**Product**
A two-phase stepper motor with a NEMA 23 mounting face, for builders of small milling machines, laser cutters and gantries. They drive screws and belts without position feedback, and want a drop-in motor.

**Performance**
- 1.2 N m holding torque at 4.2 A per phase, 200 full steps a turn
- Turns at up to 2,400 rpm on 24 V; drivers have two H-bridges and may supply 48 V
- About 14 W of winding heat, cold, with both phases on
- Shaft load: 75 N across at 20 mm from the mounting face, 15 N along

**Fit**
- Four M5 screws on a 47.14 mm square, with room for cap heads or nuts behind the face
- Pilot 38.1 ±0.05 mm, 1.6 mm high
- Shaft 6.35 mm, 21 mm long, with a flat 0.55 mm deep and 15 mm long
- Run-out: shaft 0.05 mm, pilot 0.075 mm
- Four leads, 300 mm long, with a keyed 3.96 mm plug
- At most 60 mm behind the face, within a 57 mm square; the lead exit may stand 3 mm proud
- At most 800 g, since many ride on a moving gantry

**Environment**
- Air from -20 to 50 °C, IP40
- Full current held without limit on a metal mount of 2.5 K/W

**Volume and cost**
- 50,000 a year
- Factory cost of 11 euros or less

**Our works**
We are a motor maker with machining, grinding, gear cutting, presswork, winding, painting and moulding. Regular suppliers cover castings, forgings, extrusions, sintered parts, rubber, springs, magnets, bearings, electronics and cable.

## Design

**What the torque and the step ask for**

The motor must give 1.2 N m and stop 200 times a turn, on two phases. A variable-reluctance motor needs at least three phases to choose its direction. A plain magnet rotor would need 100 poles, which on a 35 mm rotor are 1.1 mm wide each and carry little flux.

I take the hybrid type: two toothed steel cores with one axial magnet between them. With 50 teeth, a quarter of a tooth is 360/50/4 = 1.8°. The cores stand half a tooth apart.

Eight stator poles sit 45° apart, or 6.25 tooth pitches, so neighbouring poles are a quarter pitch out of step. Each has six teeth; seven would span more than 45°.

**How long the body must be**

Torque grows with core length. The end bells take 10.5 mm each for bearings and coil ends. A 41 mm body would leave cores of 7 mm, and 1.2 × 7/13.5 = 0.62 N m. Using the full 60 mm adds about 100 g for torque nobody asked for. I settle on 54 mm: a 33 mm stack, two 13.5 mm cores and a 2.5 mm magnet.

At a 34.88 mm rotor diameter, 1.2 N m is a mean shear of 23 kPa over the cores. I estimate 1.2 to 1.3 N m, still to be measured.

**No housing round the stack**

A tube round the stator would protect it, but even at the 57 mm limit a 2 mm wall leaves only 2 mm of yoke behind the slots. Each half of a 6.8 mm pole neck needs 3.4 mm. So the stack is the outside of the motor, with a 3.55 mm yoke, clamped between two bells.

The corners are cut back to 18.9 mm from the axis. That leaves 4.67 mm round each mounting hole, against 4.25 mm for an M5 cap head and at most 4.62 mm for a nut's corners. The tie screws stand beside these notches, at 15.5 and 25.1 mm from the two centre lines.

Screws of 50 mm reach 9 mm into the rear bell; 45 mm ones would reach 4 mm. At 0.8 N m each pulls about 0.8/(0.2 × 0.003) = 1.3 kN.

**Keeping a 0.06 mm air gap**

Each bell has a 35 mm spigot that enters the honed stator bore by 1 mm. Spigot, stack face and bearing seat are turned in one chucking, with the seat held to 0.025 mm. The rotor is ground true to its journals within 0.01 mm. I estimate that fits, run-outs, heat and side load take 0.056 mm of the gap at worst.

**Shaft and bearings**

The side load acts 24 mm from the middle of the front bearing, and the bearings stand 42.5 mm apart. The front one carries 75 × 66.5/42.5 = 117 N, the rear one 42 N.

Two 608 bearings suit the 8 mm journals. With 45 N of thrust the front one sees an equivalent load of about 150 N. At a catalogue rating near 3.3 kN that gives some 70,000 hours at 2,400 rpm.

At the step down to 6.35 mm, bending is 75 × 19/25.1 = 57 MPa, or about 105 MPa with the 0.4 mm root radius counted. The rated torque adds 24 MPa of shear in the round section. Together that is about 113 MPa. Stainless 303 carries this, with about 190 MPa of yield and 200 MPa in fatigue, and does not short the magnet as carbon steel would.

The front bearing seats on a shoulder. A wave washer pushes the rear one forward with 30 N, so a 15 N push does not shift the rotor. A picked shim sets the washer's height.

**Winding and heat**

Each coil has 17 turns of 0.6 mm wire in four layers. A fifth layer would leave about 1.3 mm between neighbouring coils, less than the 1.8 mm slot mouth that the winding needle uses.

A phase is about 6.5 m of wire: 0.0175 × 6.5/0.283 = 0.40 ohm. Both phases lose 2 × 4.2² × 0.40 = 14 W cold and about 20 W hot. With an estimated 1.0 K/W from winding to iron, the winding reaches 50 + 20 × (2.5 + 1.0) = 120 °C.

At 2,400 rpm the current alternates at 2,000 Hz. That calls for thin sheets. An estimated 1.4 mH is then 17.6 ohm, so 24 V drives only some 1.4 A, before the rotor's back-voltage is counted.

**What the price decides**

Milling the bells from bar would take perhaps five minutes each. At about a euro a minute that is 10 of the 11 euros. At 50,000 a year die casting wins, with cuts where fits need them.

Zinc casts well too, but would add about 140 g to a motor of about 0.7 kg and break the mass limit. The bells are aluminium A380.

The sheets are 0.5 mm M400-50A from progressive dies, locked by half-sheared dimples. The rotor sheets need their own strip: the slug from the stator bore is only 0.06 mm larger all round, too little to trim.

The slot insulators are moulded in glass-filled PBT, one shape for both ends. The shaft and its two aluminium spacers are turned. Magnet, bearings, washer, shim, screws, terminal pins, lacing tape and plug are bought.

**Getting four leads out**

Coil ends wrap on 16 pins in the rear insulator. A 0.8 mm ring board on these pins joins the coils into two phases. The leads run round the board and are tied to it, so a pull goes into the pins and not into the lead joints. They leave through a rubber outlet, trapped between bell and stack. Polyester film on the bell's floor keeps the joints off the metal.

**Assembly and service**

1. Stack and hone the stator, fit insulators and pins, wind, and solder the wraps.
2. Fit the board with its leads, varnish the coils, and thread on the outlet.
3. Press the cores on the knurled shaft with the magnet glued between them. Grind, then add spacers and bearings.
4. Lay film, shim and washer in the rear bell and press the stator home.
5. Lower the rotor in, press on the front bell and tighten the screws crosswise.
6. Magnetise the closed motor, then crimp on the plug.

With the front bell off, the magnet pulls the rotor against the stator teeth, so the motor is replaced whole.

**Check against the brief**

- Holding torque 1.2 N m: to be tested. The estimate has no margin at the widest gap. If it falls short, the cores must grow into the 6 mm left.
- 200 steps: met by the tooth count.
- 2,400 rpm on 24 V: to be tested. Only about 0.15 N m is expected there.
- Winding heat: met by calculation, 14 W cold.
- Shaft loads: met in the bearings and the shaft, with some 70,000 hours at 117 N on the front bearing, and 113 MPa against 190 MPa in the shaft. That the rotor stays clear of the stator under 75 N is to be tested.
- Mounting face, pilot and shaft sizes: met as drawn, with holes on 47.14 mm, pilot 38.1 ±0.05 by 1.6 mm, shaft 6.35 by 21 mm and flat 0.55 by 15 mm.
- Run-out: toleranced at the limits asked, which leaves nothing for the bearings. The shaft and pilot tolerances must be tightened, and the motor is still to be measured.
- Size: met, 54 of 60 mm long and 56.4 of 57 mm square, with the outlet 2.5 of 3 mm proud.
- Mass: met by estimate, about 0.7 of 0.8 kg.
- Leads and plug: met, with four 300 mm leads (drawn short) and a keyed 3.96 mm plug.
- 48 V supply: insulation to be tested.
- Full current at 50 °C on the metal mount: 120 °C calculated against 125 °C for the leads, to be tested. Above 125 °C they need a higher rating.
- Cold start at -20 °C and IP40: to be tested.
- Cost: not costed; the sum against 11 euros is due before release. Cast bells, stamped sheets, one insulator tool and stock bearings serve it.

Known weak spots:
- The air gap has almost nothing in reserve. A rotor that touches must be ground smaller.
- In free air at 50 °C, full current would take the winding to about 160 °C, so the metal mount or the driver's idle reduction is needed.
- The slot liners are 1.12 mm thick at the root so that they mould well, which costs copper room and cooling.
- There is no brake, so a vertical load can drop when power is cut. Such an axis needs a spring-applied brake on its screw or belt shaft, and the data sheet must say so before release. The model does not yet include that brake or the warning.

design.py (build123d, millimetres) builds the pieces and their assembly, and ends with product, the parts list, where each made piece names the folder of its shop programs. Its other words: bodies: what moves as one, the first standing still; joins: how the copies of a body hold; joints: a tree, each at 0 in the pose drawn; flexible: thin and springy; cables: drawn only; order: each copy with the way it comes from, and how far; show: about six seconds of the product at work; part_of: the larger machine; in_place: wound, tied or threaded where it sits; yearly: how many are made in a year; spec: the ratings, loads, sizes and flows of such a product; drives: what moves each axis; tolerances: datums, sizes and fits that matter, by piece.

FILE: design.py
"""Two-phase hybrid stepper motor, NEMA 23, 54 mm long, 4.2 A, 1.2 N m, 200 steps a turn.

The front bell and the shaft have z = 0 on the mounting face, with +z out along the shaft.
The rear bell and what it covers have z = 0 on the rear face of the stack, with +z to the back.
The leads leave toward +x.
"""
import math

from build123d import *


# Body
FRAME = 56.4
LENGTH = 54
BELL = 10.5  # length of each end bell
STACK = LENGTH - 2 * BELL
NOTCH = 18.9  # axis to the walls of the corner notches, which take an M5 cap head (ISO 4762) or nut (ISO 4032)
NOTCH_R = 4.6
LOBE_R = 2.5
SEAM = 0.15  # the stack lies so far inside the outline of the bells
TIE_AT = (15.5, 25.1)  # one of four tie screws, which stand as a pinwheel
TIE_D, TIE_PITCH = 3, 0.5
TIE_LENGTH, TIE_THREAD = 50, 25
TIE_HOLE = 3.4

# Mounting face: NEMA 23
MOUNT_PITCH = 47.14
MOUNT_HOLE = 5.1
PILOT_D = 38.1
PILOT_H = 1.6
GROOVE_AT, GROOVE_R, GROOVE_DEPTH = 19.6, 0.5, 0.25
FLANGE = 4.2
FLANGE_R = 4
FLANGE_CHAMFER = 0.5
POCKET_W = 6.8
POCKET_DEPTH = 2.5  # the screw heads lie 0.5 under the mounting face
SHAFT_HOLE = 11

# Die castings
DRAFT_OUT = 1  # slight, so that the bells stay in line with the stack
DRAFT_IN = 3
STOCK = 0.4  # on faces that are turned
CAST_R = 0.8
LEAD_IN = 0.3
NOSE_R = 0.2  # root of turned shoulders
HOLLOW = 25.7  # axis to the flats of the octagonal room for the coil ends
HOLLOW_R = 4
REAR_HOLLOW_DEPTH = 8.5
SPIGOT_H = 1  # centres each bell in the stator bore, size on size
SPIGOT_RUNOUT = 0.3  # the spigot is turned so far past the stack face
HUB_POCKETS = 6
HUB_POCKET_AT = 14.3
HUB_POCKET_W = 2.6
HUB_POCKET_ARC = 40
HUB_POCKET_DEPTH = 7.5
CORED_MOUNT_HOLE = 4.6
CORED_TIE_HOLE = 3
SEAT_PLAY = 0.007  # the middle of H6: the outer rings slide
RELIEF_D = 18.5  # keeps the front shoulder off the shield and the inner ring
RELIEF_DEPTH = 0.5
REAR_RELIEF_D = 14
REAR_RELIEF_DEPTH = 0.2
BACK_R = 0.5

# Laminations
SHEET = 0.5
BORE = 35
AIR_GAP = 0.06  # at its least; fits, run-outs, heat and the rated side load take 0.056 of it at worst
RUNOUT = 0.01  # of the rotor's teeth to the journals, and of the honed bore over the stack
POLES = 8
POLE_TEETH = 6
ROTOR_TEETH = 50
TOOTH_W = 0.92
TOOTH_DEPTH = 1
NECK = 6.8
SHOE_TIP = 19.3  # radius behind the tips of a pole shoe
SHOE_BACK = 19.4  # axis to where the neck begins
SLOT_BOTTOM = 24.5
SLOT_R = 0.5
SLOT_CORNER_R = 2
DIMPLE_D = 2  # half-sheared interlocks
DIMPLE_H = 0.25
DIMPLE_GRIP = 0.02  # each peg is so much larger than the pit that it is pressed into
STATOR_DIMPLE_AT = 26.2  # on the diagonals
ROTOR_DIMPLE_AT = 11
INDEX_HOLE = 4  # two to a core, for the press pins that set the cores to each other
DIMPLES = 4
CORE = 13.5  # length of each rotor core
MAGNET_D, MAGNET_BORE, MAGNET_T = 32, 8.2, 2.5
END_GAP = 0.5  # rotor to front spigot; twice this is left at the rear, and 0.3 with all lengths at their worst
ROTOR_D = BORE - 2 * AIR_GAP
CAST_HUB = BORE + 2 * LEAD_IN  # before the spigot is turned
TOOTH_ANGLE = 360 / ROTOR_TEETH
POLE_ANGLE = 360 / POLES
STATOR_SHEETS = round(STACK / SHEET)
CORE_SHEETS = round(CORE / SHEET)
ROTOR_FRONT = -BELL - SPIGOT_H - END_GAP
ROTOR_REAR = ROTOR_FRONT - 2 * CORE - MAGNET_T

# Shaft and bearings
SHAFT_D = 6.35  # NEMA 23 quarter-inch shaft
SHAFT_OUT = 21
TIP_CHAMFER = 0.4
FLAT_DEPTH = 0.55
FLAT_LENGTH = 15
SHOULDER_AT = 1  # the step down from the front journal
SHOULDER_R = 0.4
BEARING_BORE, BEARING_D, BEARING_W = 8, 22, 7  # 608 ZZ in motor quality, class P6
INNER_RING_D, SHIELD_BORE = 12.5, 13
BALL_CIRCLE, BALL_D, RACE_PLAY = 15, 3.97, 0.03
JOURNAL_D = BEARING_BORE + 0.007  # top of k5, a light press
CORE_BORE = 8.03  # passes over the journals
KNURL_D = CORE_BORE + 0.09  # over the ground crests of the knurled core seat
KNURL_RAMP = 0.5
CENTRE_HOLE = 2.5  # in the rear end
SPACER_D = 12
SPACER_BORE = 8.2  # clears the knurl
SPACER_CHAMFER = 0.2
FRONT_SPACER = 4.5
REAR_SPACER = 1.5
WAVE_D, WAVE_BORE, WAVE_T, WAVE_H = 21.6, 17.8, 0.3, 0.55  # 1.1 high when free; a push on the shaft lays it flat before the rotor can meet the rear spigot
SHIM_D, SHIM_BORE, SHIM_T = 21, 15, 1  # DIN 988; picked from 0.2 to 2 for each motor, to set the washer's height within 0.05
FRONT_SEAT = ROTOR_FRONT + FRONT_SPACER + BEARING_W  # the shoulder that locates the rotor
SHAFT_END = ROTOR_REAR - REAR_SPACER - BEARING_W
REAR_SEAT = -SHAFT_END - BELL - STACK + WAVE_H + SHIM_T  # floor of the rear bearing seat

# Slot insulators
LINER = 1.15
LINER_PLAY = 0.03  # at the root: a push fit
LINER_LENGTH = STACK / 2 - 0.3
LINER_LIP = 1.1  # half the gap that the winding needle passes
MOULD_DRAFT = 0.5
PLATE = 0.9
PLATE_R = 0.7  # the edge that the wire bends over
PLATE_RELIEF = 0.25  # behind each slot, for the first turn
RIM = 25  # axis to the outer flats
RIM_H = 4.4
RIM_WALL = 0.9
RIM_FROM, RIM_TO = 1.2, 4.5  # each side of a pole; a lead tie passes in the middle, and the wire at the ends
PLATE_BORE = 36.8
GUARD_AT, GUARD_W, GUARD_H, GUARD_ARC = 19, 0.9, 3.6, 28  # keeps the wire out of the bore
ROOT_R = 0.25
POST_W, POST_H = 2.4, 2.7  # behind each slot, for two terminal pins
PIN_AT, PIN_PITCH = 24.8, 2.6
PIN_D, PIN_LENGTH, PIN_POINT = 0.8, 5.5, 0.25
PIN_DEPTH, PIN_GRIP = 1.9, 0.04

# Coils: 17 turns each; a phase has 0.41 ohm and 1.4 mH
WIRE = 0.6
LAY = 0.64  # turn to turn and layer to layer, with the enamel
LAYERS = 4
ROWS = 5
FIRST_ROW = 23  # next to the yoke
TAIL_R = 0.85
TAIL_BENDS = (3, 6.7)  # from the middle of the pole, where the end swings out to its pin
TAIL_END = 0.3
WRAP_TURNS, WRAP_PITCH = 1.5, 0.68  # of each end round its pin
WRAP_R = (PIN_D + LAY) / 2

# Connection board, leads and outlet
BOARD_T = 0.8
BOARD_BORE = 37
PIN_HOLE = 1.1
LEAD_HOLE = 1.15
LEAD_D = 1.45  # 20 AWG, UL 3265, 125 C
LEAD_Z = RIM_H + BOARD_T + LEAD_D / 2
LEAD_BEND = 3 * LEAD_D
INNER_PAD, OUTER_PAD = 20.3, 22.3
# Radius and angle of each lead's pad: over a slot, where its joint hangs free between two coils
LEAD_PADS = {"A+": (OUTER_PAD, -2.5 * POLE_ANGLE), "A-": (INNER_PAD, -1.5 * POLE_ANGLE), "B+": (OUTER_PAD, 3.5 * POLE_ANGLE), "B-": (OUTER_PAD, 1.5 * POLE_ANGLE)}
LACE_ANGLES = (-POLE_ANGLE, POLE_ANGLE)  # each pair of leads is tied to the board between the outlet and its pads
LACE_W, LACE_T = 1.2, 0.3
LACE_NOTCH = 0.5
FILM_T, FILM_FLATS, FILM_BORE = 0.25, 24.3, 38.5
OUTLET_W = 11
OUTLET_H = 10.5
OUTLET_LAP = 0.5  # over the stack
OUTLET_PROUD = 2.5
OUTLET_R = 5
OUTLET_EDGE_R = 0.5
MOUTH_D, MOUTH_AT, MOUTH_DEPTH = 6.2, 5, 1.7
OUTLET_NECK = 9
OUTLET_NECK_R = 2
OUTLET_SQUEEZE = 0.2  # the neck is so much taller than its notch: it shuts out dust once the spigot has entered the bore
LEAD_SLOT = 1.3
OUTLET_WALL = 26.7  # the bell's wall is thinned to here for the inner lip
OUTLET_LIP = 25.3
OUTLET_LIP_W = 11.5
PLUG_PITCH = 3.96  # JST VH, four ways
PLUG_W, PLUG_L, PLUG_H = 15.8, 13.7, 6.2
PLUG_AT = (45, 90)
LEAD_TURN = 62  # where the leads have turned toward the plug


def polar(radius, angle):
    return radius * math.cos(math.radians(angle)), radius * math.sin(math.radians(angle))


def slope(angle):
    return math.tan(math.radians(angle))


def rounded_path(corners):
    """Lines and arcs through corners (point, radius); the first and last have no radius."""
    edges, here = [], Vector(corners[0][0])
    for (before, _), (corner, radius), (after, _) in zip(corners, corners[1:], corners[2:]):
        corner = Vector(corner)
        back, on = (Vector(before) - corner).normalized(), (Vector(after) - corner).normalized()
        reach = radius / slope(back.get_angle(on) / 2)
        edges.append(Edge.make_line(here, corner + back * reach))
        here = corner + on * reach
        if radius:
            edges.append(Edge.make_tangent_arc(corner + back * reach, -back, here))
    return Wire([*edges, Edge.make_line(here, corners[-1][0])])


def rounded_face(corners):
    """A flat face through corners (x, y, radius)."""
    middle = ((corners[0][0] + corners[-1][0]) / 2, (corners[0][1] + corners[-1][1]) / 2)
    face = Face(rounded_path([(middle, 0), *(((x, y), r) for x, y, r in corners), (middle, 0)])).clean()
    return face if face.normal_at().Z > 0 else -face


def body_outline(inset=0):
    """The square with notched corners that the stack and both bells share."""
    across, lobes = FRAME - 2 * inset, 2 * (NOTCH - inset)
    with BuildSketch() as outline:
        Rectangle(across, lobes)
        Rectangle(lobes, across)
        corners = outline.vertices().group_by(lambda v: round(math.hypot(v.X, v.Y)))
        fillet(corners[0], NOTCH_R + inset)
        fillet(outline.vertices().group_by(lambda v: round(math.hypot(v.X, v.Y)))[-1], LOBE_R - inset)
    return outline.sketch


def octagon(flats, radius):
    with BuildSketch() as shape:
        RegularPolygon(flats, POLES, major_radius=False, rotation=POLE_ANGLE / 2)
        fillet(shape.vertices(), radius)
    return shape.sketch


def drafted(outline, start, end, angle):
    """An outline raised from z = start to end, its sides leaning in by the angle on the way."""
    base = Plane(origin=(0, 0, start), z_dir=(0, 0, end - start))
    with BuildPart() as block:
        extrude(Plane.XY.offset(start) * outline, amount=abs(end - start), dir=base.z_dir)
        draft(block.faces().filter_by(Plane.XY, reverse=True), base, angle)
    return block.part


def tie_places(hand=1):
    """The four tie screws, seen from the front (1) or from the back (-1)."""
    return [Rot(0, 0, turn) * Pos(TIE_AT[0], hand * TIE_AT[1]) for turn in range(0, 360, 90)]


def turned(points):
    """The ring that a half section (radius, z, corner radius) sweeps about z."""
    with BuildPart() as ring:
        revolve(Plane.XZ * rounded_face(points), Axis.Z)
    return ring.part


# ---------------------------------------------------------------- end bells

def bell_hollows(depth):
    """What the die cores out of both bells, from the stack face along +z: the room for the coil ends, and the hub's pockets."""
    top = -SPIGOT_H - STOCK
    with BuildPart() as room:
        add(drafted(octagon(HOLLOW, HOLLOW_R), -STOCK, depth, DRAFT_IN))
        with Locations((0, 0, top)):
            Cone(CAST_HUB / 2, CAST_HUB / 2 + (BELL - top) * slope(DRAFT_IN), BELL - top, align=(Align.CENTER, Align.CENTER, Align.MIN), mode=Mode.SUBTRACT)
        fillet(room.edges().group_by(Axis.Z)[-1], CAST_R)
    with BuildPart() as pockets:
        with BuildSketch(Plane.XY.offset(top)):
            with PolarLocations(0, HUB_POCKETS):
                SlotArc(Edge.make_circle(HUB_POCKET_AT, start_angle=-HUB_POCKET_ARC / 2, end_angle=HUB_POCKET_ARC / 2), HUB_POCKET_W)
        extrude(amount=HUB_POCKET_DEPTH, taper=DRAFT_IN)
        fillet(pockets.edges().group_by(Axis.Z)[-1], CAST_R)
    return room.part, pockets.part


def hub_end():
    """The end of the cast hub that stands above the wall."""
    with BuildPart() as end:
        with Locations((0, 0, -SPIGOT_H - STOCK)):
            Cone(CAST_HUB / 2, CAST_HUB / 2 + SPIGOT_H * slope(DRAFT_IN), SPIGOT_H, align=(Align.CENTER, Align.CENTER, Align.MIN))
    return end.part


def cored_seat(depth):
    """The cored bearing seat, down to its cast floor."""
    top = -SPIGOT_H - STOCK
    mouth = BEARING_D / 2 - LEAD_IN
    return [(0, top, 0), (mouth, top, 0), (mouth - (depth - top) * slope(DRAFT_IN), depth, CAST_R)]


def register_cut(seat):
    """What the lathe takes off the inside in one chucking: stack face, spigot and bearing seat."""
    spigot, bore, top = BORE / 2, (BEARING_D + SEAT_PLAY) / 2, -SPIGOT_H
    clear = (HOLLOW + BORE / 2) / 2
    return turned([(0, top - 1, 0), (FRAME, top - 1, 0), (FRAME, 0, 0), (clear, 0, 0), (clear, SPIGOT_RUNOUT, 0),
                   (spigot, SPIGOT_RUNOUT, NOSE_R), (spigot, top + LEAD_IN, 0), (spigot - LEAD_IN, top, 0),
                   (bore + LEAD_IN, top, 0), (bore, top + LEAD_IN, 0), (bore, seat, NOSE_R), (0, seat, 0)])


FRONT_INSIDE = Plane.XY.offset(-BELL)  # the front bell's stack face
CAST_FACE = Plane(origin=(0, 0, STOCK), x_dir=(1, 0, 0), z_dir=(0, 0, -1))  # its mounting face as cast, looking in


def front_casting():
    """The front bell as it leaves the die, which parts behind the flange."""
    room, pockets = bell_hollows(BELL - FLANGE)
    seat = BELL + FRONT_SEAT
    with BuildPart() as casting:
        with BuildSketch(Plane.XY.offset(-FLANGE)):
            RectangleRounded(FRAME, FRAME, FLANGE_R)
        extrude(amount=FLANGE + STOCK, taper=DRAFT_OUT)
        chamfer(casting.edges().group_by(Axis.Z)[-1], FLANGE_CHAMFER + STOCK)
        add(drafted(body_outline(), -FLANGE, -BELL - STOCK, DRAFT_OUT))
        with BuildSketch(Plane.XY.offset(STOCK)):
            Circle(PILOT_D / 2 + STOCK)
        extrude(amount=PILOT_H - STOCK, taper=DRAFT_IN)
        add(FRONT_INSIDE * room, mode=Mode.SUBTRACT)
        add(FRONT_INSIDE * hub_end())
        add(FRONT_INSIDE * pockets, mode=Mode.SUBTRACT)
        # bearing seat, relief and shaft hole
        hole = SHAFT_HOLE / 2 - STOCK
        add(FRONT_INSIDE * turned([*cored_seat(seat - STOCK), (RELIEF_D / 2 - STOCK, seat - STOCK, 0), (RELIEF_D / 2 - 2 * STOCK, seat, 0),
                                   (hole, seat, 0), (hole - (BELL + PILOT_H - seat) * slope(DRAFT_IN), BELL + PILOT_H, 0), (0, BELL + PILOT_H, 0)]), mode=Mode.SUBTRACT)
        # pockets for the screw heads, open to the edge
        with BuildSketch(CAST_FACE):
            with Locations(*tie_places(-1)), Locations((0, -POCKET_W / 2)):
                SlotCenterToCenter(POCKET_W, POCKET_W, rotation=90)
        extrude(amount=POCKET_DEPTH + STOCK, taper=DRAFT_IN, mode=Mode.SUBTRACT)
        # cored holes
        with BuildSketch(CAST_FACE):
            with GridLocations(MOUNT_PITCH, MOUNT_PITCH, 2, 2):
                Circle(CORED_MOUNT_HOLE / 2)
        extrude(amount=FLANGE + STOCK, taper=DRAFT_IN, mode=Mode.SUBTRACT)
        with BuildSketch(FRONT_INSIDE.offset(-STOCK)):
            with Locations(*tie_places()):
                Circle(CORED_TIE_HOLE / 2)
        extrude(amount=BELL - POCKET_DEPTH + STOCK, taper=DRAFT_IN, mode=Mode.SUBTRACT)
    return casting.part


def make_front_bell():
    pilot = PILOT_D / 2
    with BuildPart() as bell:
        add(front_casting())
        add(FRONT_INSIDE * register_cut(BELL + FRONT_SEAT), mode=Mode.SUBTRACT)
        add(turned([(0, FRONT_SEAT, 0), (RELIEF_D / 2, FRONT_SEAT, 0), (RELIEF_D / 2, FRONT_SEAT + RELIEF_DEPTH, NOSE_R),
                    (SHAFT_HOLE / 2, FRONT_SEAT + RELIEF_DEPTH, 0), (SHAFT_HOLE / 2, PILOT_H, 0), (0, PILOT_H, 0)]), mode=Mode.SUBTRACT)
        # mounting face and pilot
        add(turned([(FRAME, 0, 0), (FRAME, PILOT_H, 0), (pilot - LEAD_IN, PILOT_H, 0), (pilot, PILOT_H - LEAD_IN, 0), (pilot, 0, NOSE_R)]), mode=Mode.SUBTRACT)
        with Locations((0, 0, GROOVE_R - GROOVE_DEPTH)):
            Torus(GROOVE_AT, GROOVE_R, mode=Mode.SUBTRACT)
        with GridLocations(MOUNT_PITCH, MOUNT_PITCH, 2, 2):
            Hole(MOUNT_HOLE / 2)
        with Locations(*tie_places()):
            Hole(TIE_HOLE / 2)
    return bell.part


def outlet_notch(start, end, depth=REAR_HOLLOW_DEPTH):
    """The notch in the rear bell's wall, and the neck of the outlet that fills it, from x = start to end."""
    top, bottom = OUTLET_NECK / 2, OUTLET_NECK / 2 - (depth + STOCK) * slope(DRAFT_IN)
    with BuildPart() as notch:
        section = rounded_face([(-top, -STOCK, 0), (top, -STOCK, 0), (bottom, depth, OUTLET_NECK_R), (-bottom, depth, OUTLET_NECK_R)])
        extrude(Plane.YZ.offset(start) * section, amount=end - start)
    return notch.part


def rear_casting():
    """The rear bell as it leaves the die, which parts at the stack face."""
    room, pockets = bell_hollows(REAR_HOLLOW_DEPTH)
    relief = REAR_SEAT + REAR_RELIEF_DEPTH
    with BuildPart() as casting:
        add(drafted(body_outline(), -STOCK, BELL, DRAFT_OUT))
        fillet(casting.edges().group_by(Axis.Z)[-1], BACK_R)
        add(room, mode=Mode.SUBTRACT)
        add(hub_end())
        add(pockets, mode=Mode.SUBTRACT)
        add(turned([*cored_seat(REAR_SEAT - STOCK), (REAR_RELIEF_D / 2, REAR_SEAT - STOCK, 0),
                    (REAR_RELIEF_D / 2 - STOCK - REAR_RELIEF_DEPTH, relief, 0), (0, relief, 0)]), mode=Mode.SUBTRACT)
        # recess and notch for the lead outlet
        with BuildSketch(Plane.XY.offset(-STOCK)):
            with Locations((OUTLET_WALL, 0)):
                RectangleRounded(OUTLET_W / 2, OUTLET_LIP_W + 2, CAST_R, align=(Align.MAX, Align.CENTER))
        extrude(amount=REAR_HOLLOW_DEPTH + STOCK, taper=DRAFT_IN, mode=Mode.SUBTRACT)
        add(outlet_notch(OUTLET_LIP, FRAME), mode=Mode.SUBTRACT)
    return casting.part


def make_rear_bell():
    with BuildPart() as bell:
        add(rear_casting())
        add(register_cut(REAR_SEAT), mode=Mode.SUBTRACT)
        with Locations(Plane.XY.reverse()), Locations(*tie_places()):
            CounterSinkHole(TIE_D / 2, TIE_HOLE / 2, counter_sink_angle=90)  # M3 through
    return bell.part


# ---------------------------------------------------------------- stator

def tooth_groove(radius):
    """A round-bottomed gap on +x between two teeth whose tips lie at that radius."""
    width = radius * math.radians(TOOTH_ANGLE) - TOOTH_W
    with BuildSketch() as groove:
        with Locations((radius, 0)):
            SlotOverall(2 * TOOTH_DEPTH, width)
    return groove.sketch


def stator_groove_angles():
    return [POLE_ANGLE * pole + TOOTH_ANGLE * (k - (POLE_TEETH - 2) / 2) for pole in range(POLES) for k in range(POLE_TEETH - 1)]


SHOE_ANGLE = TOOTH_ANGLE * (POLE_TEETH - 1) / 2 + math.degrees(TOOTH_W / BORE)  # half a pole shoe


def about_slot(corners):
    """Corners beside the first pole, then their mirror images beside the second."""
    c, s = polar(1, POLE_ANGLE)
    return corners + [(x * c + y * s, x * s - y * c, r) for x, y, r in reversed(corners)]


def slot_corners():
    """One winding slot, open to the bore."""
    side = about_slot([(*polar(BORE / 2 - TOOTH_DEPTH, SHOE_ANGLE), 0), (*polar(SHOE_TIP, SHOE_ANGLE), SLOT_R),
                       (SHOE_BACK, NECK / 2, SLOT_R), (SLOT_BOTTOM, NECK / 2, SLOT_R)])
    return side[:4] + [(SLOT_BOTTOM, SLOT_BOTTOM * slope(POLE_ANGLE / 2), SLOT_CORNER_R)] + side[4:]


def stator_holes():
    """Eight screw holes, so that the stack fits any way round."""
    return tie_places() + tie_places(-1)


def stator_dimples():
    return [polar(STATOR_DIMPLE_AT, 360 * (k + 0.5) / DIMPLES) for k in range(DIMPLES)]


def rotor_dimples():
    return [polar(ROTOR_DIMPLE_AT, 360 * (k + 0.5) / DIMPLES) for k in range(DIMPLES)]


def lamination(outline, dimples, end):
    """A sheet with its interlocks; the end sheet of a stack has them punched through."""
    with BuildPart() as sheet:
        extrude(outline, amount=SHEET)
        with BuildSketch():
            with Locations(*dimples):
                Circle(DIMPLE_D / 2)
        extrude(amount=SHEET if end else DIMPLE_H, mode=Mode.SUBTRACT)
        if not end:
            with BuildSketch(Plane.XY.offset(SHEET)):
                with Locations(*dimples):
                    Circle((DIMPLE_D + DIMPLE_GRIP) / 2)
            extrude(amount=DIMPLE_H)
    return sheet.part


def stator_outline():
    with BuildSketch() as outline:
        add(body_outline(SEAM))
        Circle(BORE / 2, mode=Mode.SUBTRACT)
        with PolarLocations(0, POLES):
            add(rounded_face(slot_corners()), mode=Mode.SUBTRACT)
        with Locations(*(Rot(0, 0, angle) for angle in stator_groove_angles())):
            add(tooth_groove(BORE / 2), mode=Mode.SUBTRACT)
        with Locations(*stator_holes()):
            Circle(TIE_HOLE / 2, mode=Mode.SUBTRACT)
    return outline.sketch


def make_stator_lamination():
    return lamination(stator_outline(), stator_dimples(), end=False)


def make_stator_end_lamination():
    return lamination(stator_outline(), stator_dimples(), end=True)


def slot_inset(gap, radius):
    """Corners of a slot's wall moved in by a gap: lip, shoe, yoke. The lip stands LINER_LIP off the slot's middle."""
    tip, back = Vector(polar(SHOE_TIP, SHOE_ANGLE)), Vector(SHOE_BACK, NECK / 2)
    along = (tip - back).normalized()
    start = back + Vector(along.Y, -along.X) * gap
    across = Vector(polar(1, POLE_ANGLE / 2 - 90))
    lip = start + along * ((LINER_LIP - start.dot(across)) / along.dot(across))
    shoe = start + along * ((NECK / 2 + gap - start.Y) / along.Y)
    bottom = SLOT_BOTTOM - gap
    side = about_slot([(lip.X, lip.Y, 0), (shoe.X, shoe.Y, radius), (bottom, NECK / 2 + gap, radius)])
    return side[:3] + [(bottom, bottom * slope(POLE_ANGLE / 2), SLOT_CORNER_R - gap)] + side[3:]


def post_places():
    """Behind each slot, with y along the post."""
    return [Rot(0, 0, (slot + 0.5) * POLE_ANGLE) * Pos(PIN_AT, 0) for slot in range(POLES)]


def pin_places(pole):
    """The pins that take the start and the end of a pole's coil."""
    return [tuple(Vector(PIN_AT, -side * PIN_PITCH / 2).rotate(Axis.Z, (pole + side / 2) * POLE_ANGLE))[:2] for side in (-1, 1)]


def all_pin_places():
    return [place for pole in range(POLES) for place in pin_places(pole)]


def make_slot_insulator():
    inside, outside = slot_inset(LINER, 0), slot_inset(LINER_PLAY, SLOT_R)
    lip = Vector(polar(BORE / 2, POLE_ANGLE / 2)) + Vector(polar(LINER_LIP, POLE_ANGLE / 2 - 90))
    back = SLOT_BOTTOM - LINER + PLATE_RELIEF
    side = [(lip.X, lip.Y, 0), *inside[:2], (back, NECK / 2 + LINER, 0)]
    window = about_slot(side)
    window.insert(len(side), (back, back * slope(POLE_ANGLE / 2), 0))
    with BuildPart() as insulator:
        # plate on the end of the stack, rounded where the wire bends over it
        with BuildSketch():
            add(octagon(RIM, SLOT_CORNER_R))
            Circle(PLATE_BORE / 2, mode=Mode.SUBTRACT)
            with PolarLocations(0, POLES):
                add(rounded_face(window), mode=Mode.SUBTRACT)
        extrude(amount=PLATE)
        neck = math.dist(side[2][:2], side[3][:2])
        fillet([edge for edge in insulator.edges().group_by(Axis.Z)[-1] if math.isclose(edge.length, neck)], PLATE_R)
        # rim, which carries the board
        with BuildSketch(Plane.XY.offset(PLATE)):
            with PolarLocations(RIM - RIM_WALL / 2, POLES), GridLocations(0, RIM_FROM + RIM_TO, 1, 2):
                RectangleRounded(RIM_WALL, RIM_TO - RIM_FROM, ROOT_R)
        extrude(amount=RIM_H - PLATE, taper=MOULD_DRAFT)
        # a guard behind each pole shoe
        with BuildSketch(Plane.XY.offset(PLATE)):
            with PolarLocations(0, POLES):
                SlotArc(Edge.make_circle(GUARD_AT, start_angle=-GUARD_ARC / 2, end_angle=GUARD_ARC / 2), GUARD_W)
        extrude(amount=GUARD_H - PLATE, taper=MOULD_DRAFT)
        # posts for the terminal pins, which only the rear insulator gets
        with BuildSketch():
            with Locations(*post_places()):
                SlotCenterToCenter(PIN_PITCH, POST_W, rotation=90)
        extrude(amount=POST_H, taper=MOULD_DRAFT)
        with Locations(*((*place, POST_H) for place in all_pin_places())):
            Hole((PIN_D - PIN_GRIP) / 2, PIN_DEPTH)
        # slot liners
        liner = drafted(rounded_face(outside + slot_inset(LINER, ROOT_R)[::-1]), 0, -LINER_LENGTH, MOULD_DRAFT)
        with PolarLocations(0, POLES):
            add(liner)
    return insulator.part


def coil_corners():
    """The wire's way from pin to pin round one pole, as (corner, bend radius, shift along the pole in the bend).
    The two bends at the rear end carry it a row on, and at the front end it climbs to the next layer."""
    def corner(side, layer, level, rear, before, after):
        out, up = (layer + 0.5) * LAY, PLATE + (level + 0.5) * LAY
        return Vector(FIRST_ROW - before * LAY, side * (NECK / 2 + LINER + out), up if rear else -STACK - up), PLATE_R + out, Vector((before - after) * LAY, 0, 0)

    # The start steps down from its wrap to the plate, behind the first row
    (x, y), wrap, behind, edge = pin_places(0)[1], POST_H + LAY / 2, FIRST_ROW + LAY / 2, NECK / 2 + LINER
    step = Vector((behind - x - WRAP_R) / 2, 0, 0)
    corners = [(Vector(x + WRAP_R, -y, wrap), 0, Vector()), (Vector(x + WRAP_R, -edge, wrap), TAIL_R, step),
               (Vector(x + WRAP_R, -edge, PLATE + LAY / 2) + step, TAIL_R, step)]
    last = -1
    for layer in range(LAYERS):
        rows = range(last + 1, ROWS) if layer % 2 == 0 else range(last - 1, -1, -1)
        for row in rows:
            between, onto = (last + row) / 2, min(layer + (row == rows[-1]), LAYERS - 1)
            if last >= 0:
                corners.append(corner(-1, layer, layer, True, last, between))
            corners += [corner(1, layer, layer, True, between, row), corner(1, layer, onto, False, row, row), corner(-1, onto, onto, False, row, row)]
            last = row
    # The end crosses the pole once more, and swings out to its wrap
    end = [(behind, TAIL_BENDS[0], PLATE + (LAYERS - 0.5) * LAY), (x + WRAP_R, TAIL_BENDS[1], wrap), (x + WRAP_R, y, wrap)]
    return corners + [corner(-1, LAYERS - 1, LAYERS - 1, True, last, last - 0.5), *((Vector(point), TAIL_R, Vector()) for point in end)]


def coil_bends():
    """Every bend of the wire as (start, heading, toward, angle, radius, shift); the first and the last are the wraps round the pins."""
    corners, bends = coil_corners(), []
    for (last, _, shifted), (corner, radius, shift), (following, _, _) in zip(corners, corners[1:], corners[2:]):
        heading, on = (corner - last - shifted).normalized(), (following - corner - shift).normalized()
        angle = heading.get_angle(on)
        bends.append((corner - heading * radius * slope(angle / 2), heading, (on - heading * heading.dot(on)).normalized(), angle, radius, shift))
    out, along, rise = Vector(1, 0, 0), Vector(0, 1, 0), Vector(0, 0, WRAP_TURNS * WRAP_PITCH)
    return [(corners[0][0] - out * 2 * WRAP_R + rise, -along, out, 360 * WRAP_TURNS, WRAP_R, -rise), *bends,
            (corners[-1][0], along, -out, 360 * WRAP_TURNS, WRAP_R, rise)]


def bend_point(bend, share):
    start, heading, toward, angle, radius, shift = bend
    cos, sin = polar(radius, angle * share)
    return start + heading * sin + toward * (radius - cos) + shift * share


def make_coil():
    bends, steps = coil_bends(), 6
    here = bends[0][0] - bends[0][1] * TAIL_END
    section = Plane(here, z_dir=bends[0][1])
    with BuildPart() as coil:
        with BuildLine() as wire:
            for bend in bends:
                start, heading, toward, angle, _, shift = bend
                Line(here, start)
                here = bend_point(bend, 1)
                if shift.length:
                    quarters, ways = round(angle / 90), [heading, toward, -heading, -toward]
                    for quarter in range(quarters):
                        leaving = ways[(quarter + 1) % 4]
                        Spline(*(bend_point(bend, (quarter + k / steps) / quarters) for k in range(steps + 1)), tangents=(ways[quarter % 4], leaving))
                else:
                    TangentArc(start, here, tangent=heading)
            Line(here, here + leaving * TAIL_END)
        with BuildSketch(section):
            Circle(WIRE / 2)
        sweep(path=wire.wire())
    return coil.part


def lead_pad(name):
    return polar(*LEAD_PADS[name])


def lead_row(name):
    """Where a lead lies across the outlet."""
    return LEAD_D * (list(LEAD_PADS).index(name) - (len(LEAD_PADS) - 1) / 2)


def lead_lane(name):
    """Radius at which a lead runs round the board, and the angle at which it has turned onto it from the outlet."""
    centre = lead_row("B-") + LEAD_BEND
    return math.hypot(OUTLET_LIP, centre) - centre + abs(lead_row(name)), math.copysign(math.degrees(math.atan2(centre, OUTLET_LIP)), lead_row(name))


def board_outline():
    with BuildSketch() as outline:
        add(octagon(RIM, SLOT_CORNER_R))
        Circle(BOARD_BORE / 2, mode=Mode.SUBTRACT)
        with Locations(*(Rot(0, 0, angle) * Pos(edge, 0) for angle in LACE_ANGLES for edge in (BOARD_BORE / 2, RIM))):
            SlotOverall(2 * LACE_W, 2 * LACE_NOTCH, rotation=90, mode=Mode.SUBTRACT)
    return outline.sketch


def make_connection_board():
    with BuildPart() as board:
        extrude(board_outline(), amount=BOARD_T)
        with Locations(*all_pin_places()):
            Hole(PIN_HOLE / 2)
        with Locations(*(lead_pad(name) for name in LEAD_PADS)):
            Hole(LEAD_HOLE / 2)
    return board.part


def film_outline():
    with BuildSketch() as outline:
        add(octagon(FILM_FLATS, HOLLOW_R))
        Circle(FILM_BORE / 2, mode=Mode.SUBTRACT)
    return outline.sketch


def make_insulating_ring():
    with BuildPart() as ring:
        extrude(film_outline(), amount=FILM_T)
    return ring.part


def lead_bore(past=0):
    """The outlet's round mouth, and behind it the slot that grips the four leads side by side."""
    face = FRAME / 2 + OUTLET_PROUD
    with BuildPart() as bore:
        with BuildSketch(Plane.YZ.offset(face - MOUTH_DEPTH)):
            with Locations((0, MOUTH_AT)):
                Circle(MOUTH_D / 2)
        extrude(amount=MOUTH_DEPTH + past)
        with BuildSketch(Plane.YZ.offset(OUTLET_LIP)):
            with Locations((0, LEAD_Z)):
                SlotOverall(len(LEAD_PADS) * LEAD_D, LEAD_SLOT)
        extrude(amount=face - MOUTH_DEPTH - OUTLET_LIP)
    return bore.part


def make_lead_outlet():
    half, back = OUTLET_W / 2, OUTLET_H - OUTLET_LAP
    wall = [OUTLET_WALL - (z + STOCK) * slope(DRAFT_IN) for z in (0, REAR_HOLLOW_DEPTH)]
    with BuildPart() as outlet:
        add(outlet_notch(OUTLET_LIP, FRAME / 2, REAR_HOLLOW_DEPTH + OUTLET_SQUEEZE))
        split(bisect_by=Plane.XY, keep=Keep.TOP)
        shield = rounded_face([(-half, -OUTLET_LAP, CAST_R), (half, -OUTLET_LAP, CAST_R), (half, back, OUTLET_R), (-half, back, OUTLET_R)])
        extrude(Plane.YZ.offset(FRAME / 2) * shield, amount=OUTLET_PROUD)
        fillet(outlet.faces().sort_by(Axis.X)[-1].edges(), OUTLET_EDGE_R)
        with BuildSketch(Plane.XZ):
            Polygon((OUTLET_LIP, 0), (wall[0], 0), (wall[1], REAR_HOLLOW_DEPTH), (OUTLET_LIP, REAR_HOLLOW_DEPTH), align=None)
        extrude(amount=OUTLET_LIP_W / 2, both=True)
        add(lead_bore(), mode=Mode.SUBTRACT)
    return outlet.part


# ---------------------------------------------------------------- rotor

def index_holes():
    """On the line of two opposite teeth, so that the teeth stand alike whichever way a core is dropped on its two pins."""
    return [polar(ROTOR_DIMPLE_AT, angle) for angle in (0, 180)]


def rotor_outline():
    with BuildSketch() as outline:
        Circle(ROTOR_D / 2)
        Circle(CORE_BORE / 2, mode=Mode.SUBTRACT)
        with Locations(*index_holes()):
            Circle(INDEX_HOLE / 2, mode=Mode.SUBTRACT)
        with PolarLocations(0, ROTOR_TEETH, TOOTH_ANGLE / 2):
            add(tooth_groove(ROTOR_D / 2), mode=Mode.SUBTRACT)
    return outline.sketch


def make_rotor_lamination():
    # From a strip of its own instead of the stator's bore slug
    return lamination(rotor_outline(), rotor_dimples(), end=False)


def make_rotor_end_lamination():
    return lamination(rotor_outline(), rotor_dimples(), end=True)


def shaft_profile():
    """Half section (radius, z, corner radius) from the tip to the rear end."""
    tip, journal, knurl = SHAFT_D / 2, JOURNAL_D / 2, KNURL_D / 2
    return [(tip - TIP_CHAMFER, SHAFT_OUT, 0), (tip, SHAFT_OUT - TIP_CHAMFER, 0), (tip, SHOULDER_AT, SHOULDER_R),
            (journal - LEAD_IN, SHOULDER_AT, 0), (journal, SHOULDER_AT - LEAD_IN, 0),
            (journal, ROTOR_FRONT + KNURL_RAMP, 0), (knurl, ROTOR_FRONT, 0), (knurl, ROTOR_REAR, 0), (journal, ROTOR_REAR - KNURL_RAMP, 0),
            (journal, SHAFT_END + LEAD_IN, 0), (journal - LEAD_IN, SHAFT_END, 0)]


def make_shaft():
    # The straight knurl is drawn plain, at its crests
    with BuildPart() as shaft:
        add(turned([(0, SHAFT_OUT, 0), *shaft_profile(), (CENTRE_HOLE / 2, SHAFT_END, 0), (0, SHAFT_END + CENTRE_HOLE / 2 / slope(30), 0)]))
        with Locations((0, SHAFT_D / 2 - FLAT_DEPTH, SHAFT_OUT)):
            Box(SHAFT_D, SHAFT_D, FLAT_LENGTH, align=(Align.CENTER, Align.MIN, Align.MAX), mode=Mode.SUBTRACT)
    return shaft.part


def ring(outside, bore, height, edge=0):
    with BuildPart() as part:
        with BuildSketch():
            Circle(outside / 2)
            Circle(bore / 2, mode=Mode.SUBTRACT)
        extrude(amount=height)
        if edge:
            chamfer(part.edges().filter_by(GeomType.CIRCLE), edge)
    return part.part


def make_front_spacer():
    return ring(SPACER_D, SPACER_BORE, FRONT_SPACER, SPACER_CHAMFER)


def make_rear_spacer():
    return ring(SPACER_D, SPACER_BORE, REAR_SPACER, SPACER_CHAMFER)


# ---------------------------------------------------------------- bought parts

def make_magnet():
    return ring(MAGNET_D, MAGNET_BORE, MAGNET_T, LEAD_IN)


def make_terminal_pin():
    # The knurl on its shank is drawn plain
    with BuildPart() as pin:
        Cylinder(PIN_D / 2, PIN_LENGTH, align=(Align.CENTER, Align.CENTER, Align.MIN))
        chamfer(pin.edges().filter_by(GeomType.CIRCLE), PIN_POINT)
    return pin.part


def make_lead_tie():
    """Lacing tape drawn tight round the board and two leads; z = 0 is the board's underside."""
    inner, outer, top = BOARD_BORE / 2 + LACE_NOTCH, RIM - LACE_NOTCH, BOARD_T + LEAD_D
    first, second = lead_lane("B+")[0] - LEAD_D / 3, lead_lane("B-")[0] + LEAD_D / 3
    bundle = rounded_face([(inner, 0, 0), (outer, 0, 0), (outer, BOARD_T, 0), (second, top, LEAD_D / 2), (first, top, LEAD_D / 2), (inner, BOARD_T, 0)])
    with BuildPart() as tie:
        with BuildSketch(Plane.XZ):
            add(bundle)
            offset(amount=LACE_T)
            add(bundle, mode=Mode.SUBTRACT)
        extrude(amount=LACE_W / 2, both=True)
    return tie.part


def make_bearing_inner_ring():
    with BuildPart() as inner:
        add(ring(INNER_RING_D, BEARING_BORE, BEARING_W))
        with Locations((0, 0, BEARING_W / 2)):
            Torus(BALL_CIRCLE / 2, BALL_D / 2 + RACE_PLAY, mode=Mode.SUBTRACT)
    return inner.part


def make_bearing_outer_ring():
    # The shields and the row of balls are one solid with it
    with BuildPart() as outer:
        add(ring(BEARING_D, SHIELD_BORE, BEARING_W))
        chamfer(outer.edges().filter_by(GeomType.CIRCLE).group_by(SortBy.RADIUS)[-1], LEAD_IN)
        with Locations((0, 0, BEARING_W / 2)):
            Torus(BALL_CIRCLE / 2, BALL_D / 2)
    return outer.part


def make_shim():
    return ring(SHIM_D, SHIM_BORE, SHIM_T)


def make_wave_washer():
    wave = (WAVE_H - WAVE_T) / 2
    rims = [Edge.make_spline([(*polar(d / 2, a), wave + wave * math.cos(math.radians(3 * a))) for a in range(0, 360, 10)], periodic=True) for d in (WAVE_BORE, WAVE_D)]
    with BuildPart() as washer:
        extrude(Face.make_surface_from_curves(*rims), amount=WAVE_T, dir=(0, 0, 1))
    return washer.part


def make_tie_screw():
    """JIS B 1111 pan head with a cross recess."""
    head, high, rim, crown, point = 2.75, 2, 0.9, 1.6, 0.35
    with BuildPart() as screw:
        with BuildSketch(Plane.XZ):
            with BuildLine():
                Polyline((crown, high), (0, high), (0, -TIE_LENGTH), (TIE_D / 2 - point, -TIE_LENGTH), (TIE_D / 2, point - TIE_LENGTH), (TIE_D / 2, 0), (head, 0), (head, rim))
                RadiusArc((head, rim), (crown, high), -rim * 1.5)
            make_face()
        revolve(axis=Axis.Z)
        with BuildSketch(Plane.XZ):
            Polygon((-crown, high), (-point, high - crown), (point, high - crown), (crown, high), align=None)
        wing = extrude(amount=point, both=True, mode=Mode.PRIVATE)
        with PolarLocations(0, 2, angular_range=180):
            add(wing, mode=Mode.SUBTRACT)
    return screw.part


def plug_ways():
    return [PLUG_PITCH * (k - 1.5) for k in range(len(LEAD_PADS))]


def make_plug():
    """JST VHR-4N housing: the leads enter at y = 0, and the latch keys it."""
    # The contacts and the housing's small ribs are left out
    entry, pin, latch = 2.8, 1.3, (6, 10, 1.2)
    with BuildPart() as plug:
        Box(PLUG_W, PLUG_L, PLUG_H, align=(Align.CENTER, Align.MIN, Align.MIN))
        with Locations((0, PLUG_L / 2, PLUG_H)):
            Box(latch[0], pin, pin, align=(Align.CENTER, Align.CENTER, Align.MIN))
        with Locations((0, PLUG_L, PLUG_H + pin)):
            Box(*latch, align=(Align.CENTER, Align.MAX, Align.MIN))
        with Locations(*((x, 0, PLUG_H / 2) for x in plug_ways())):
            Box(entry, PLUG_L / 4, entry, align=(Align.CENTER, Align.MIN, Align.CENTER), mode=Mode.SUBTRACT)
        with Locations(*((x, PLUG_L, PLUG_H / 2) for x in plug_ways())):
            Box(pin, PLUG_L / 2, pin, align=(Align.CENTER, Align.MAX, Align.CENTER), mode=Mode.SUBTRACT)
    return plug.part

# ---------------------------------------------------------------- assembly

FACE = Pos(0, 0, FRAME / 2) * Rot(90, 0, 0)  # the mounting face: the motor lies on its side, shaft toward -y
REAR = FACE * Pos(0, 0, -BELL - STACK) * Rot(180, 0, 0)  # the rear face of the stack
PLUG = Pos(*PLUG_AT, 0)
CORES = [FACE * Pos(0, 0, ROTOR_REAR), FACE * Pos(0, 0, ROTOR_FRONT - CORE) * Rot(0, 0, 90)]  # south, north: a quarter turn is 12.5 teeth
BEARINGS = [FACE * Pos(0, 0, FRONT_SEAT - BEARING_W), FACE * Pos(0, 0, SHAFT_END)]

if __name__ == "__main__":
    stator_sheet, rotor_sheet, rotor_end = make_stator_lamination(), make_rotor_lamination(), make_rotor_end_lamination()
    insulator, coil, screw = make_slot_insulator(), make_coil(), make_tie_screw()
    inner_ring, outer_ring = make_bearing_inner_ring(), make_bearing_outer_ring()
    pin, lead_tie = make_terminal_pin(), make_lead_tie()
    assembly = Compound(children=[
        FACE * make_front_bell(),  # Front bell-1
        REAR * make_rear_bell(),  # Rear bell-1
        *[FACE * Pos(0, 0, -BELL - STACK + k * SHEET) * stator_sheet for k in range(STATOR_SHEETS - 1)],  # Stator lamination
        FACE * Pos(0, 0, -BELL - SHEET) * make_stator_end_lamination(),  # Stator end lamination-1
        FACE * Pos(0, 0, -BELL) * insulator,  # Slot insulator-1
        REAR * insulator,  # Slot insulator-2
        *[REAR * Pos(*place, POST_H - PIN_DEPTH) * pin for place in all_pin_places()],  # Terminal pin
        *[REAR * Rot(0, 0, pole * POLE_ANGLE) * coil for pole in range(POLES)],  # Coil
        REAR * Pos(0, 0, RIM_H) * make_connection_board(),  # Connection board-1
        *[REAR * Rot(0, 0, angle) * Pos(0, 0, RIM_H) * lead_tie for angle in LACE_ANGLES],  # Lead tie
        REAR * Pos(0, 0, REAR_HOLLOW_DEPTH - FILM_T) * make_insulating_ring(),  # Insulating ring-1
        REAR * make_lead_outlet(),  # Lead outlet-1
        FACE * make_shaft(),  # Shaft-1
        *[core * Pos(0, 0, k * SHEET) * rotor_sheet for core in CORES for k in range(CORE_SHEETS - 1)],  # Rotor lamination
        *[core * Pos(0, 0, CORE - SHEET) * rotor_end for core in CORES],  # Rotor end lamination
        FACE * Pos(0, 0, ROTOR_REAR + CORE) * make_magnet(),  # Magnet-1
        FACE * Pos(0, 0, ROTOR_FRONT) * make_front_spacer(),  # Front spacer-1
        FACE * Pos(0, 0, ROTOR_REAR - REAR_SPACER) * make_rear_spacer(),  # Rear spacer-1
        *[place * inner_ring for place in BEARINGS],  # Bearing inner ring
        *[place * outer_ring for place in BEARINGS],  # Bearing outer ring
        REAR * Pos(0, 0, REAR_SEAT - SHIM_T - WAVE_H) * make_wave_washer(),  # Wave spring washer-1
        REAR * Pos(0, 0, REAR_SEAT - SHIM_T) * make_shim(),  # Shim-1
        *[FACE * place * Pos(0, 0, -POCKET_DEPTH) * screw for place in tie_places()],  # Tie screw
        PLUG * make_plug(),  # Plug-1
    ])


def copies(name, last, first=1):
    return [f"{name}-{k}" for k in range(first, last + 1)]


def stacked(sheets):
    return [{"put": sheets[:1]}] + [{"put": [sheet], "from": FRONT, "travel": 2} for sheet in sheets[1:]]


def lead(name, way):
    """From its pad, round the board under its tie, through the outlet, round to the back and down to its way in the plug."""
    # The stripped end is bent down through its pad and cut 1.2 under the board; that end is left out
    (pad, start), (lane, turn), row = LEAD_PADS[name], lead_lane(name), lead_row(name)
    side = math.copysign(1, row)
    angles = [start - side * k * POLE_ANGLE / 2 for k in range(round(2 * abs(start) / POLE_ANGLE) - 1)] + [turn]
    inside = [(polar(pad if angle == start else lane, angle), polar(1, angle - side * 90)) for angle in angles] + [((x, row), (1, 0)) for x in (OUTLET_LIP, FRAME / 2 + OUTLET_PROUD)]
    stations = [((REAR * Pos(*point, LEAD_Z)).position, (REAR * Pos(*heading)).position - REAR.position) for point, heading in inside]
    entry, contact = ((PLUG * Pos(plug_ways()[way], depth, PLUG_H / 2)).position for depth in (0, PLUG_L / 4))
    stations += [((entry.X, LEAD_TURN, stations[-1][0].Z), BACK), (entry, BACK), (contact, BACK)]
    return [["stator", [round(v, 3) for v in point], [round(v, 3) for v in direction]] for point, direction in stations]


FRONT, BACK, SIDE = [0, -1, 0], [0, 1, 0], [1, 0, 0]
STATOR_STACK = copies("Stator lamination", STATOR_SHEETS - 1) + ["Stator end lamination-1"]
SOUTH_CORE = copies("Rotor lamination", CORE_SHEETS - 1) + ["Rotor end lamination-1"]
NORTH_CORE = copies("Rotor lamination", 2 * CORE_SHEETS - 2, CORE_SHEETS) + ["Rotor end lamination-2"]
COILS = copies("Coil", POLES)
PINS = copies("Terminal pin", 2 * POLES)
LEAD_TIES = copies("Lead tie", len(LACE_ANGLES))
STEEL = "electrical steel M400-50A"

product = {
    "name": "NEMA 23 hybrid stepper motor, 54 mm, 4.2 A, 1.2 N m",
    "yearly": 50000,
    "part_of": "CNC milling machine",
    "pieces": {
        "Front bell": {"folder": "front_bell", "material": "aluminium A380", "finish": "aluminium", "inside": "black paint"},
        "Rear bell": {"folder": "rear_bell", "material": "aluminium A380", "finish": "black paint",
                      "threads": [{"male": False, "d": TIE_D, "pitch": TIE_PITCH, "from": list(place.position), "to": list(place.position + Vector(0, 0, BELL))} for place in tie_places(-1)]},
        # The sheets come varnished; the stack is honed, painted outside and oiled in its bore as a whole
        "Stator lamination": {"folder": "stator_lamination", "material": STEEL, "finish": "black paint"},
        "Stator end lamination": {"folder": "stator_end_lamination", "material": STEEL, "finish": "black paint"},
        "Slot insulator": {"folder": "slot_insulator", "material": "PBT-GF30 V0", "finish": "white plastic"},
        "Coil": {"folder": "coil", "material": "copper", "finish": "copper", "flexible": True},
        "Terminal pin": {"bought": "bobbin terminal pin 0.8 x 5.5, knurled shank, tinned brass", "material": "brass C260", "finish": "tin", "grams": 0.023},
        "Lead tie": {"bought": "polyester lacing tape 1.2 x 0.3, class F", "material": "polyester webbing", "finish": "white fabric", "grams": 0.02, "flexible": True},
        "Connection board": {"folder": "connection_board", "material": "FR4", "finish": "green plastic"},
        "Insulating ring": {"folder": "insulating_ring", "material": "PET", "finish": "#e6dcc3 plastic"},
        "Lead outlet": {"folder": "lead_outlet", "material": "rubber EPDM", "finish": "black rubber"},
        "Shaft": {"folder": "shaft", "material": "stainless steel 303", "finish": "stainless steel"},
        "Rotor lamination": {"folder": "rotor_lamination", "material": STEEL, "finish": "bright steel"},
        "Rotor end lamination": {"folder": "rotor_end_lamination", "material": STEEL, "finish": "bright steel"},
        "Front spacer": {"folder": "front_spacer", "material": "aluminium 6061-T6", "finish": "aluminium"},
        "Rear spacer": {"folder": "rear_spacer", "material": "aluminium 6061-T6", "finish": "aluminium"},
        "Magnet": {"bought": "ring magnet 32 x 8.2 x 2.5, magnetised along, neodymium N38SH, 150 C", "material": "neodymium magnet", "finish": "nickel", "grams": 14},
        "Bearing inner ring": {"bought": "BEARING 608", "grams": 4},
        "Bearing outer ring": {"bought": "BEARING 608", "grams": 8},
        "Wave spring washer": {"bought": "wave spring washer for bearing 608, 21.6 x 17.8 x 0.3, 1.1 high when free, 30 N", "material": "spring steel", "finish": "bright steel", "grams": 0.277, "flexible": True},
        "Shim": {"bought": "shim ring 15 x 21 x 1, steel, DIN 988", "material": "steel strip, cold rolled", "finish": "steel", "grams": 1.33},
        "Tie screw": {"bought": "pan head screw M3 x 50, cross recess, JIS B 1111, 8.8, with thread lock", "material": "bolt steel 23MnB4", "finish": "blackened steel", "grams": 2.6,
                      "threads": [{"male": True, "d": TIE_D, "pitch": TIE_PITCH, "from": [0, 0, TIE_THREAD - TIE_LENGTH], "to": [0, 0, -TIE_LENGTH]}]},
        "Plug": {"bought": "JST VHR-4N keyed plug, 4 ways, 3.96 mm pitch, 10 A", "material": "PA6", "finish": "white plastic", "grams": 1.6},
    },
    "bodies": {
        "stator": ["Front bell-1", "Rear bell-1", *STATOR_STACK],
        "rotor": ["Shaft-1", *SOUTH_CORE, *NORTH_CORE, "Magnet-1", "Front spacer-1", "Rear spacer-1", *copies("Bearing inner ring", 2)],
    },
    "joins": [
        *[[a, b, "press"] for stack in (STATOR_STACK, SOUTH_CORE, NORTH_CORE) for a, b in zip(stack, stack[1:])],
        *[[sheet, "Shaft-1", "press"] for sheet in SOUTH_CORE + NORTH_CORE],
        ["Magnet-1", SOUTH_CORE[-1], "glue"], ["Magnet-1", NORTH_CORE[0], "glue"],
        *[[inner, "Shaft-1", "press"] for inner in copies("Bearing inner ring", 2)],
        *[[pin, "Slot insulator-2", "press"] for pin in PINS],
        *[[COILS[k // 2], pin, "solder"] for k, pin in enumerate(PINS)],
        *[[pin, "Connection board-1", "solder"] for pin in PINS],
        *[[tie, "Connection board-1", "tie"] for tie in LEAD_TIES],
        ["Insulating ring-1", "Rear bell-1", "glue"],
    ],
    "joints": [{"name": "shaft", "type": "hinge", "on": "stator", "moves": "rotor", "at": [0, 0, FRAME / 2], "axis": FRONT}],
    "drives": [{"joint": "shaft", "by": [STATOR_STACK[STATOR_SHEETS // 4], SOUTH_CORE[CORE_SHEETS // 2]], "rated": 1.2, "peak": 1.2, "speed": 14400, "brake": False}],
    # Supply: one outside chopper driver on 24 V (48 V at most), with an H-bridge and 4.2 A for each phase.
    # Phase A: black and green leads, coils 7, 5, 3, 1 in series and alternately reversed.
    # Phase B: red and blue leads, coils 4, 6, 8, 2 likewise.
    # Both phases at 4.2 A lose 14 W cold and 20 W hot, which leave by the flange: on a metal mount of 2.5 K/W the winding stays at 120 C in air of 50 C.
    # There is no brake, encoder or sensor; the machine's stop button cuts the driver's supply.
    # The leads are 300 mm long, and are drawn as a short pigtail
    "cables": [{"d": LEAD_D, "finish": f"{colour} plastic", "through": lead(name, way)}
               for way, (name, colour) in enumerate((("A+", "black"), ("A-", "green"), ("B+", "red"), ("B-", "blue")))],
    "order": [
        {"group": "leads", "steps": [
            {"put": ["Connection board-1"]},  # with its four leads soldered in and trimmed
            {"put": LEAD_TIES, "in_place": "tied"}]},
        {"group": "wound stator", "steps": [
            *stacked(STATOR_STACK),  # the die gauges the strip and counts out each stack to its length within half a sheet
            {"put": ["Slot insulator-1"], "from": FRONT, "travel": 20},
            {"put": ["Slot insulator-2"], "from": BACK, "travel": 20},
            {"put": PINS, "from": BACK, "travel": 5},
            *[{"put": [coil], "in_place": "wound"} for coil in COILS],  # the needle wraps each end on its pin; each wrap is soldered by itself with an iron, from outside
            {"put": ["@leads"], "from": BACK, "travel": 5},  # the pins are soldered from above; then varnish is trickled into the coils and cured
            {"put": ["Lead outlet-1"], "from": SIDE, "travel": 10}]},  # threaded on the leads
        {"group": "south core", "steps": stacked(SOUTH_CORE)},
        {"group": "north core", "steps": stacked(NORTH_CORE)},  # counted so that the two cores together have their length within half a sheet
        {"group": "rotor", "steps": [
            {"put": ["Shaft-1"]},
            {"put": ["@south core"], "from": BACK, "travel": 25},
            {"put": ["Magnet-1"], "from": FRONT, "travel": 52},
            {"put": ["@north core"], "from": FRONT, "travel": 50},  # on the ram's two pins, which stand square to the anvil's two in the south core
            {"put": ["Front spacer-1"], "from": FRONT, "travel": 35},
            {"put": ["Rear spacer-1"], "from": BACK, "travel": 12},
            {"put": ["Bearing inner ring-1", "Bearing outer ring-1"], "from": FRONT, "travel": 32},
            {"put": ["Bearing inner ring-2", "Bearing outer ring-2"], "from": BACK, "travel": 10}]},
        {"put": ["Rear bell-1"]},
        {"put": ["Insulating ring-1", "Shim-1"], "from": FRONT, "travel": 12},
        {"put": ["Wave spring washer-1"], "from": FRONT, "travel": 12},
        {"put": ["@wound stator"], "from": FRONT, "travel": 14},  # pressed home on the spigot before the rotor comes
        {"put": ["@rotor"], "from": FRONT, "travel": 50},
        {"put": ["Front bell-1"], "from": FRONT, "travel": 35},  # pressed home against the wave washer, and held there for the screws
        {"put": copies("Tie screw", 4), "from": FRONT, "travel": 55},  # crosswise to 0.8 N m; then the closed motor is magnetised
        {"put": ["Plug-1"], "from": BACK, "travel": 10},
    ],
    "show": [{"move": {"shaft": 90}, "seconds": 0.6}, {"move": {"shaft": 180}, "seconds": 0.6}, {"move": {"shaft": 900}, "seconds": 2.4, "steady": True}, {"move": {"shaft": 0}, "seconds": 2.4}],
    "tolerances": {
        "Front bell": {"general": "ISO 2768-mK", "datums": [[FRAME / 2 - 1, 0, -BELL], [BORE / 2, 0, -BELL - SPIGOT_H / 3]],
                       "features": [{"at": [0, 0, -BELL / 2], "d": BEARING_D + SEAT_PLAY, "size": "JS6", "position": 0.025, "ra": 0.8},
                                    {"at": [BORE / 2, 0, -BELL - SPIGOT_H / 3], "size": "JS6"},
                                    {"at": [(BEARING_D + RELIEF_D) / 4, 0, FRONT_SEAT], "place": 0.05},
                                    {"at": [PILOT_D / 2, 0, PILOT_H / 2], "size": [-0.05, 0.05], "position": 0.075}]},
        "Rear bell": {"general": "ISO 2768-mK", "datums": [[0, FRAME / 2 - 1, 0], [BORE / 2, 0, -SPIGOT_H / 3]],
                      "features": [{"at": [0, 0, BELL / 2], "d": BEARING_D + SEAT_PLAY, "size": "JS6", "position": 0.025, "ra": 0.8},
                                   {"at": [BORE / 2, 0, -SPIGOT_H / 3], "size": "JS6"},
                                   *({"at": at, "place": 0.05} for at in ([BEARING_D / 2 + 1, 0, -SPIGOT_H], [(BEARING_D + RELIEF_D) / 4, 0, REAR_SEAT]))]},
        **{spacer: {"general": "ISO 2768-fH"} for spacer in ("Front spacer", "Rear spacer")},
        "Slot insulator": {"features": [{"at": [*place, POST_H - PIN_DEPTH / 2], "d": PIN_D - PIN_GRIP, "size": [-0.03, 0.03]} for place in all_pin_places()]},
        **{sheet: {"features": [{"at": [*polar(BORE / 2, TOOTH_ANGLE / 2), SHEET / 2], "size": "H5", "position": RUNOUT}]} for sheet in ("Stator lamination", "Stator end lamination")},
        **{sheet: {"features": [{"at": [ROTOR_D / 2, 0, SHEET / 2], "size": "h5", "position": RUNOUT}, {"at": [0, 0, SHEET / 2], "d": CORE_BORE, "size": [0, 0.042]}]}
           for sheet in ("Rotor lamination", "Rotor end lamination")},
        "Shaft": {"general": "ISO 2768-fH",
                  "features": [{"at": [SHAFT_D / 2, 0, SHAFT_OUT - FLAT_LENGTH - 1], "size": [-0.012, 0], "position": 0.05, "ra": 0.8},
                               *({"at": [JOURNAL_D / 2, 0, z], "size": "h5", "position": RUNOUT, "ra": 0.4} for z in (FRONT_SEAT - BEARING_W / 2, SHAFT_END + BEARING_W / 2))]},
    },
    "spec": {"grams": 680, "size": [None, None, FRAME], "mates": [["Front bell-1", "NEMA 23"]], "volts": 24, "watts": 14, "ip": 40, "rpm": 2400, "celsius": [-20, 50],
             "loads": [{"on": "Shaft-1", "newtons": 75, "way": [0, 0, -1], "at": [0, -20, FRAME / 2]},
                       {"on": "Shaft-1", "newtons": 15, "way": BACK, "at": [0, -SHAFT_OUT, FRAME / 2]},
                       {"joint": "shaft", "newton_metres": 1.2}]},
}
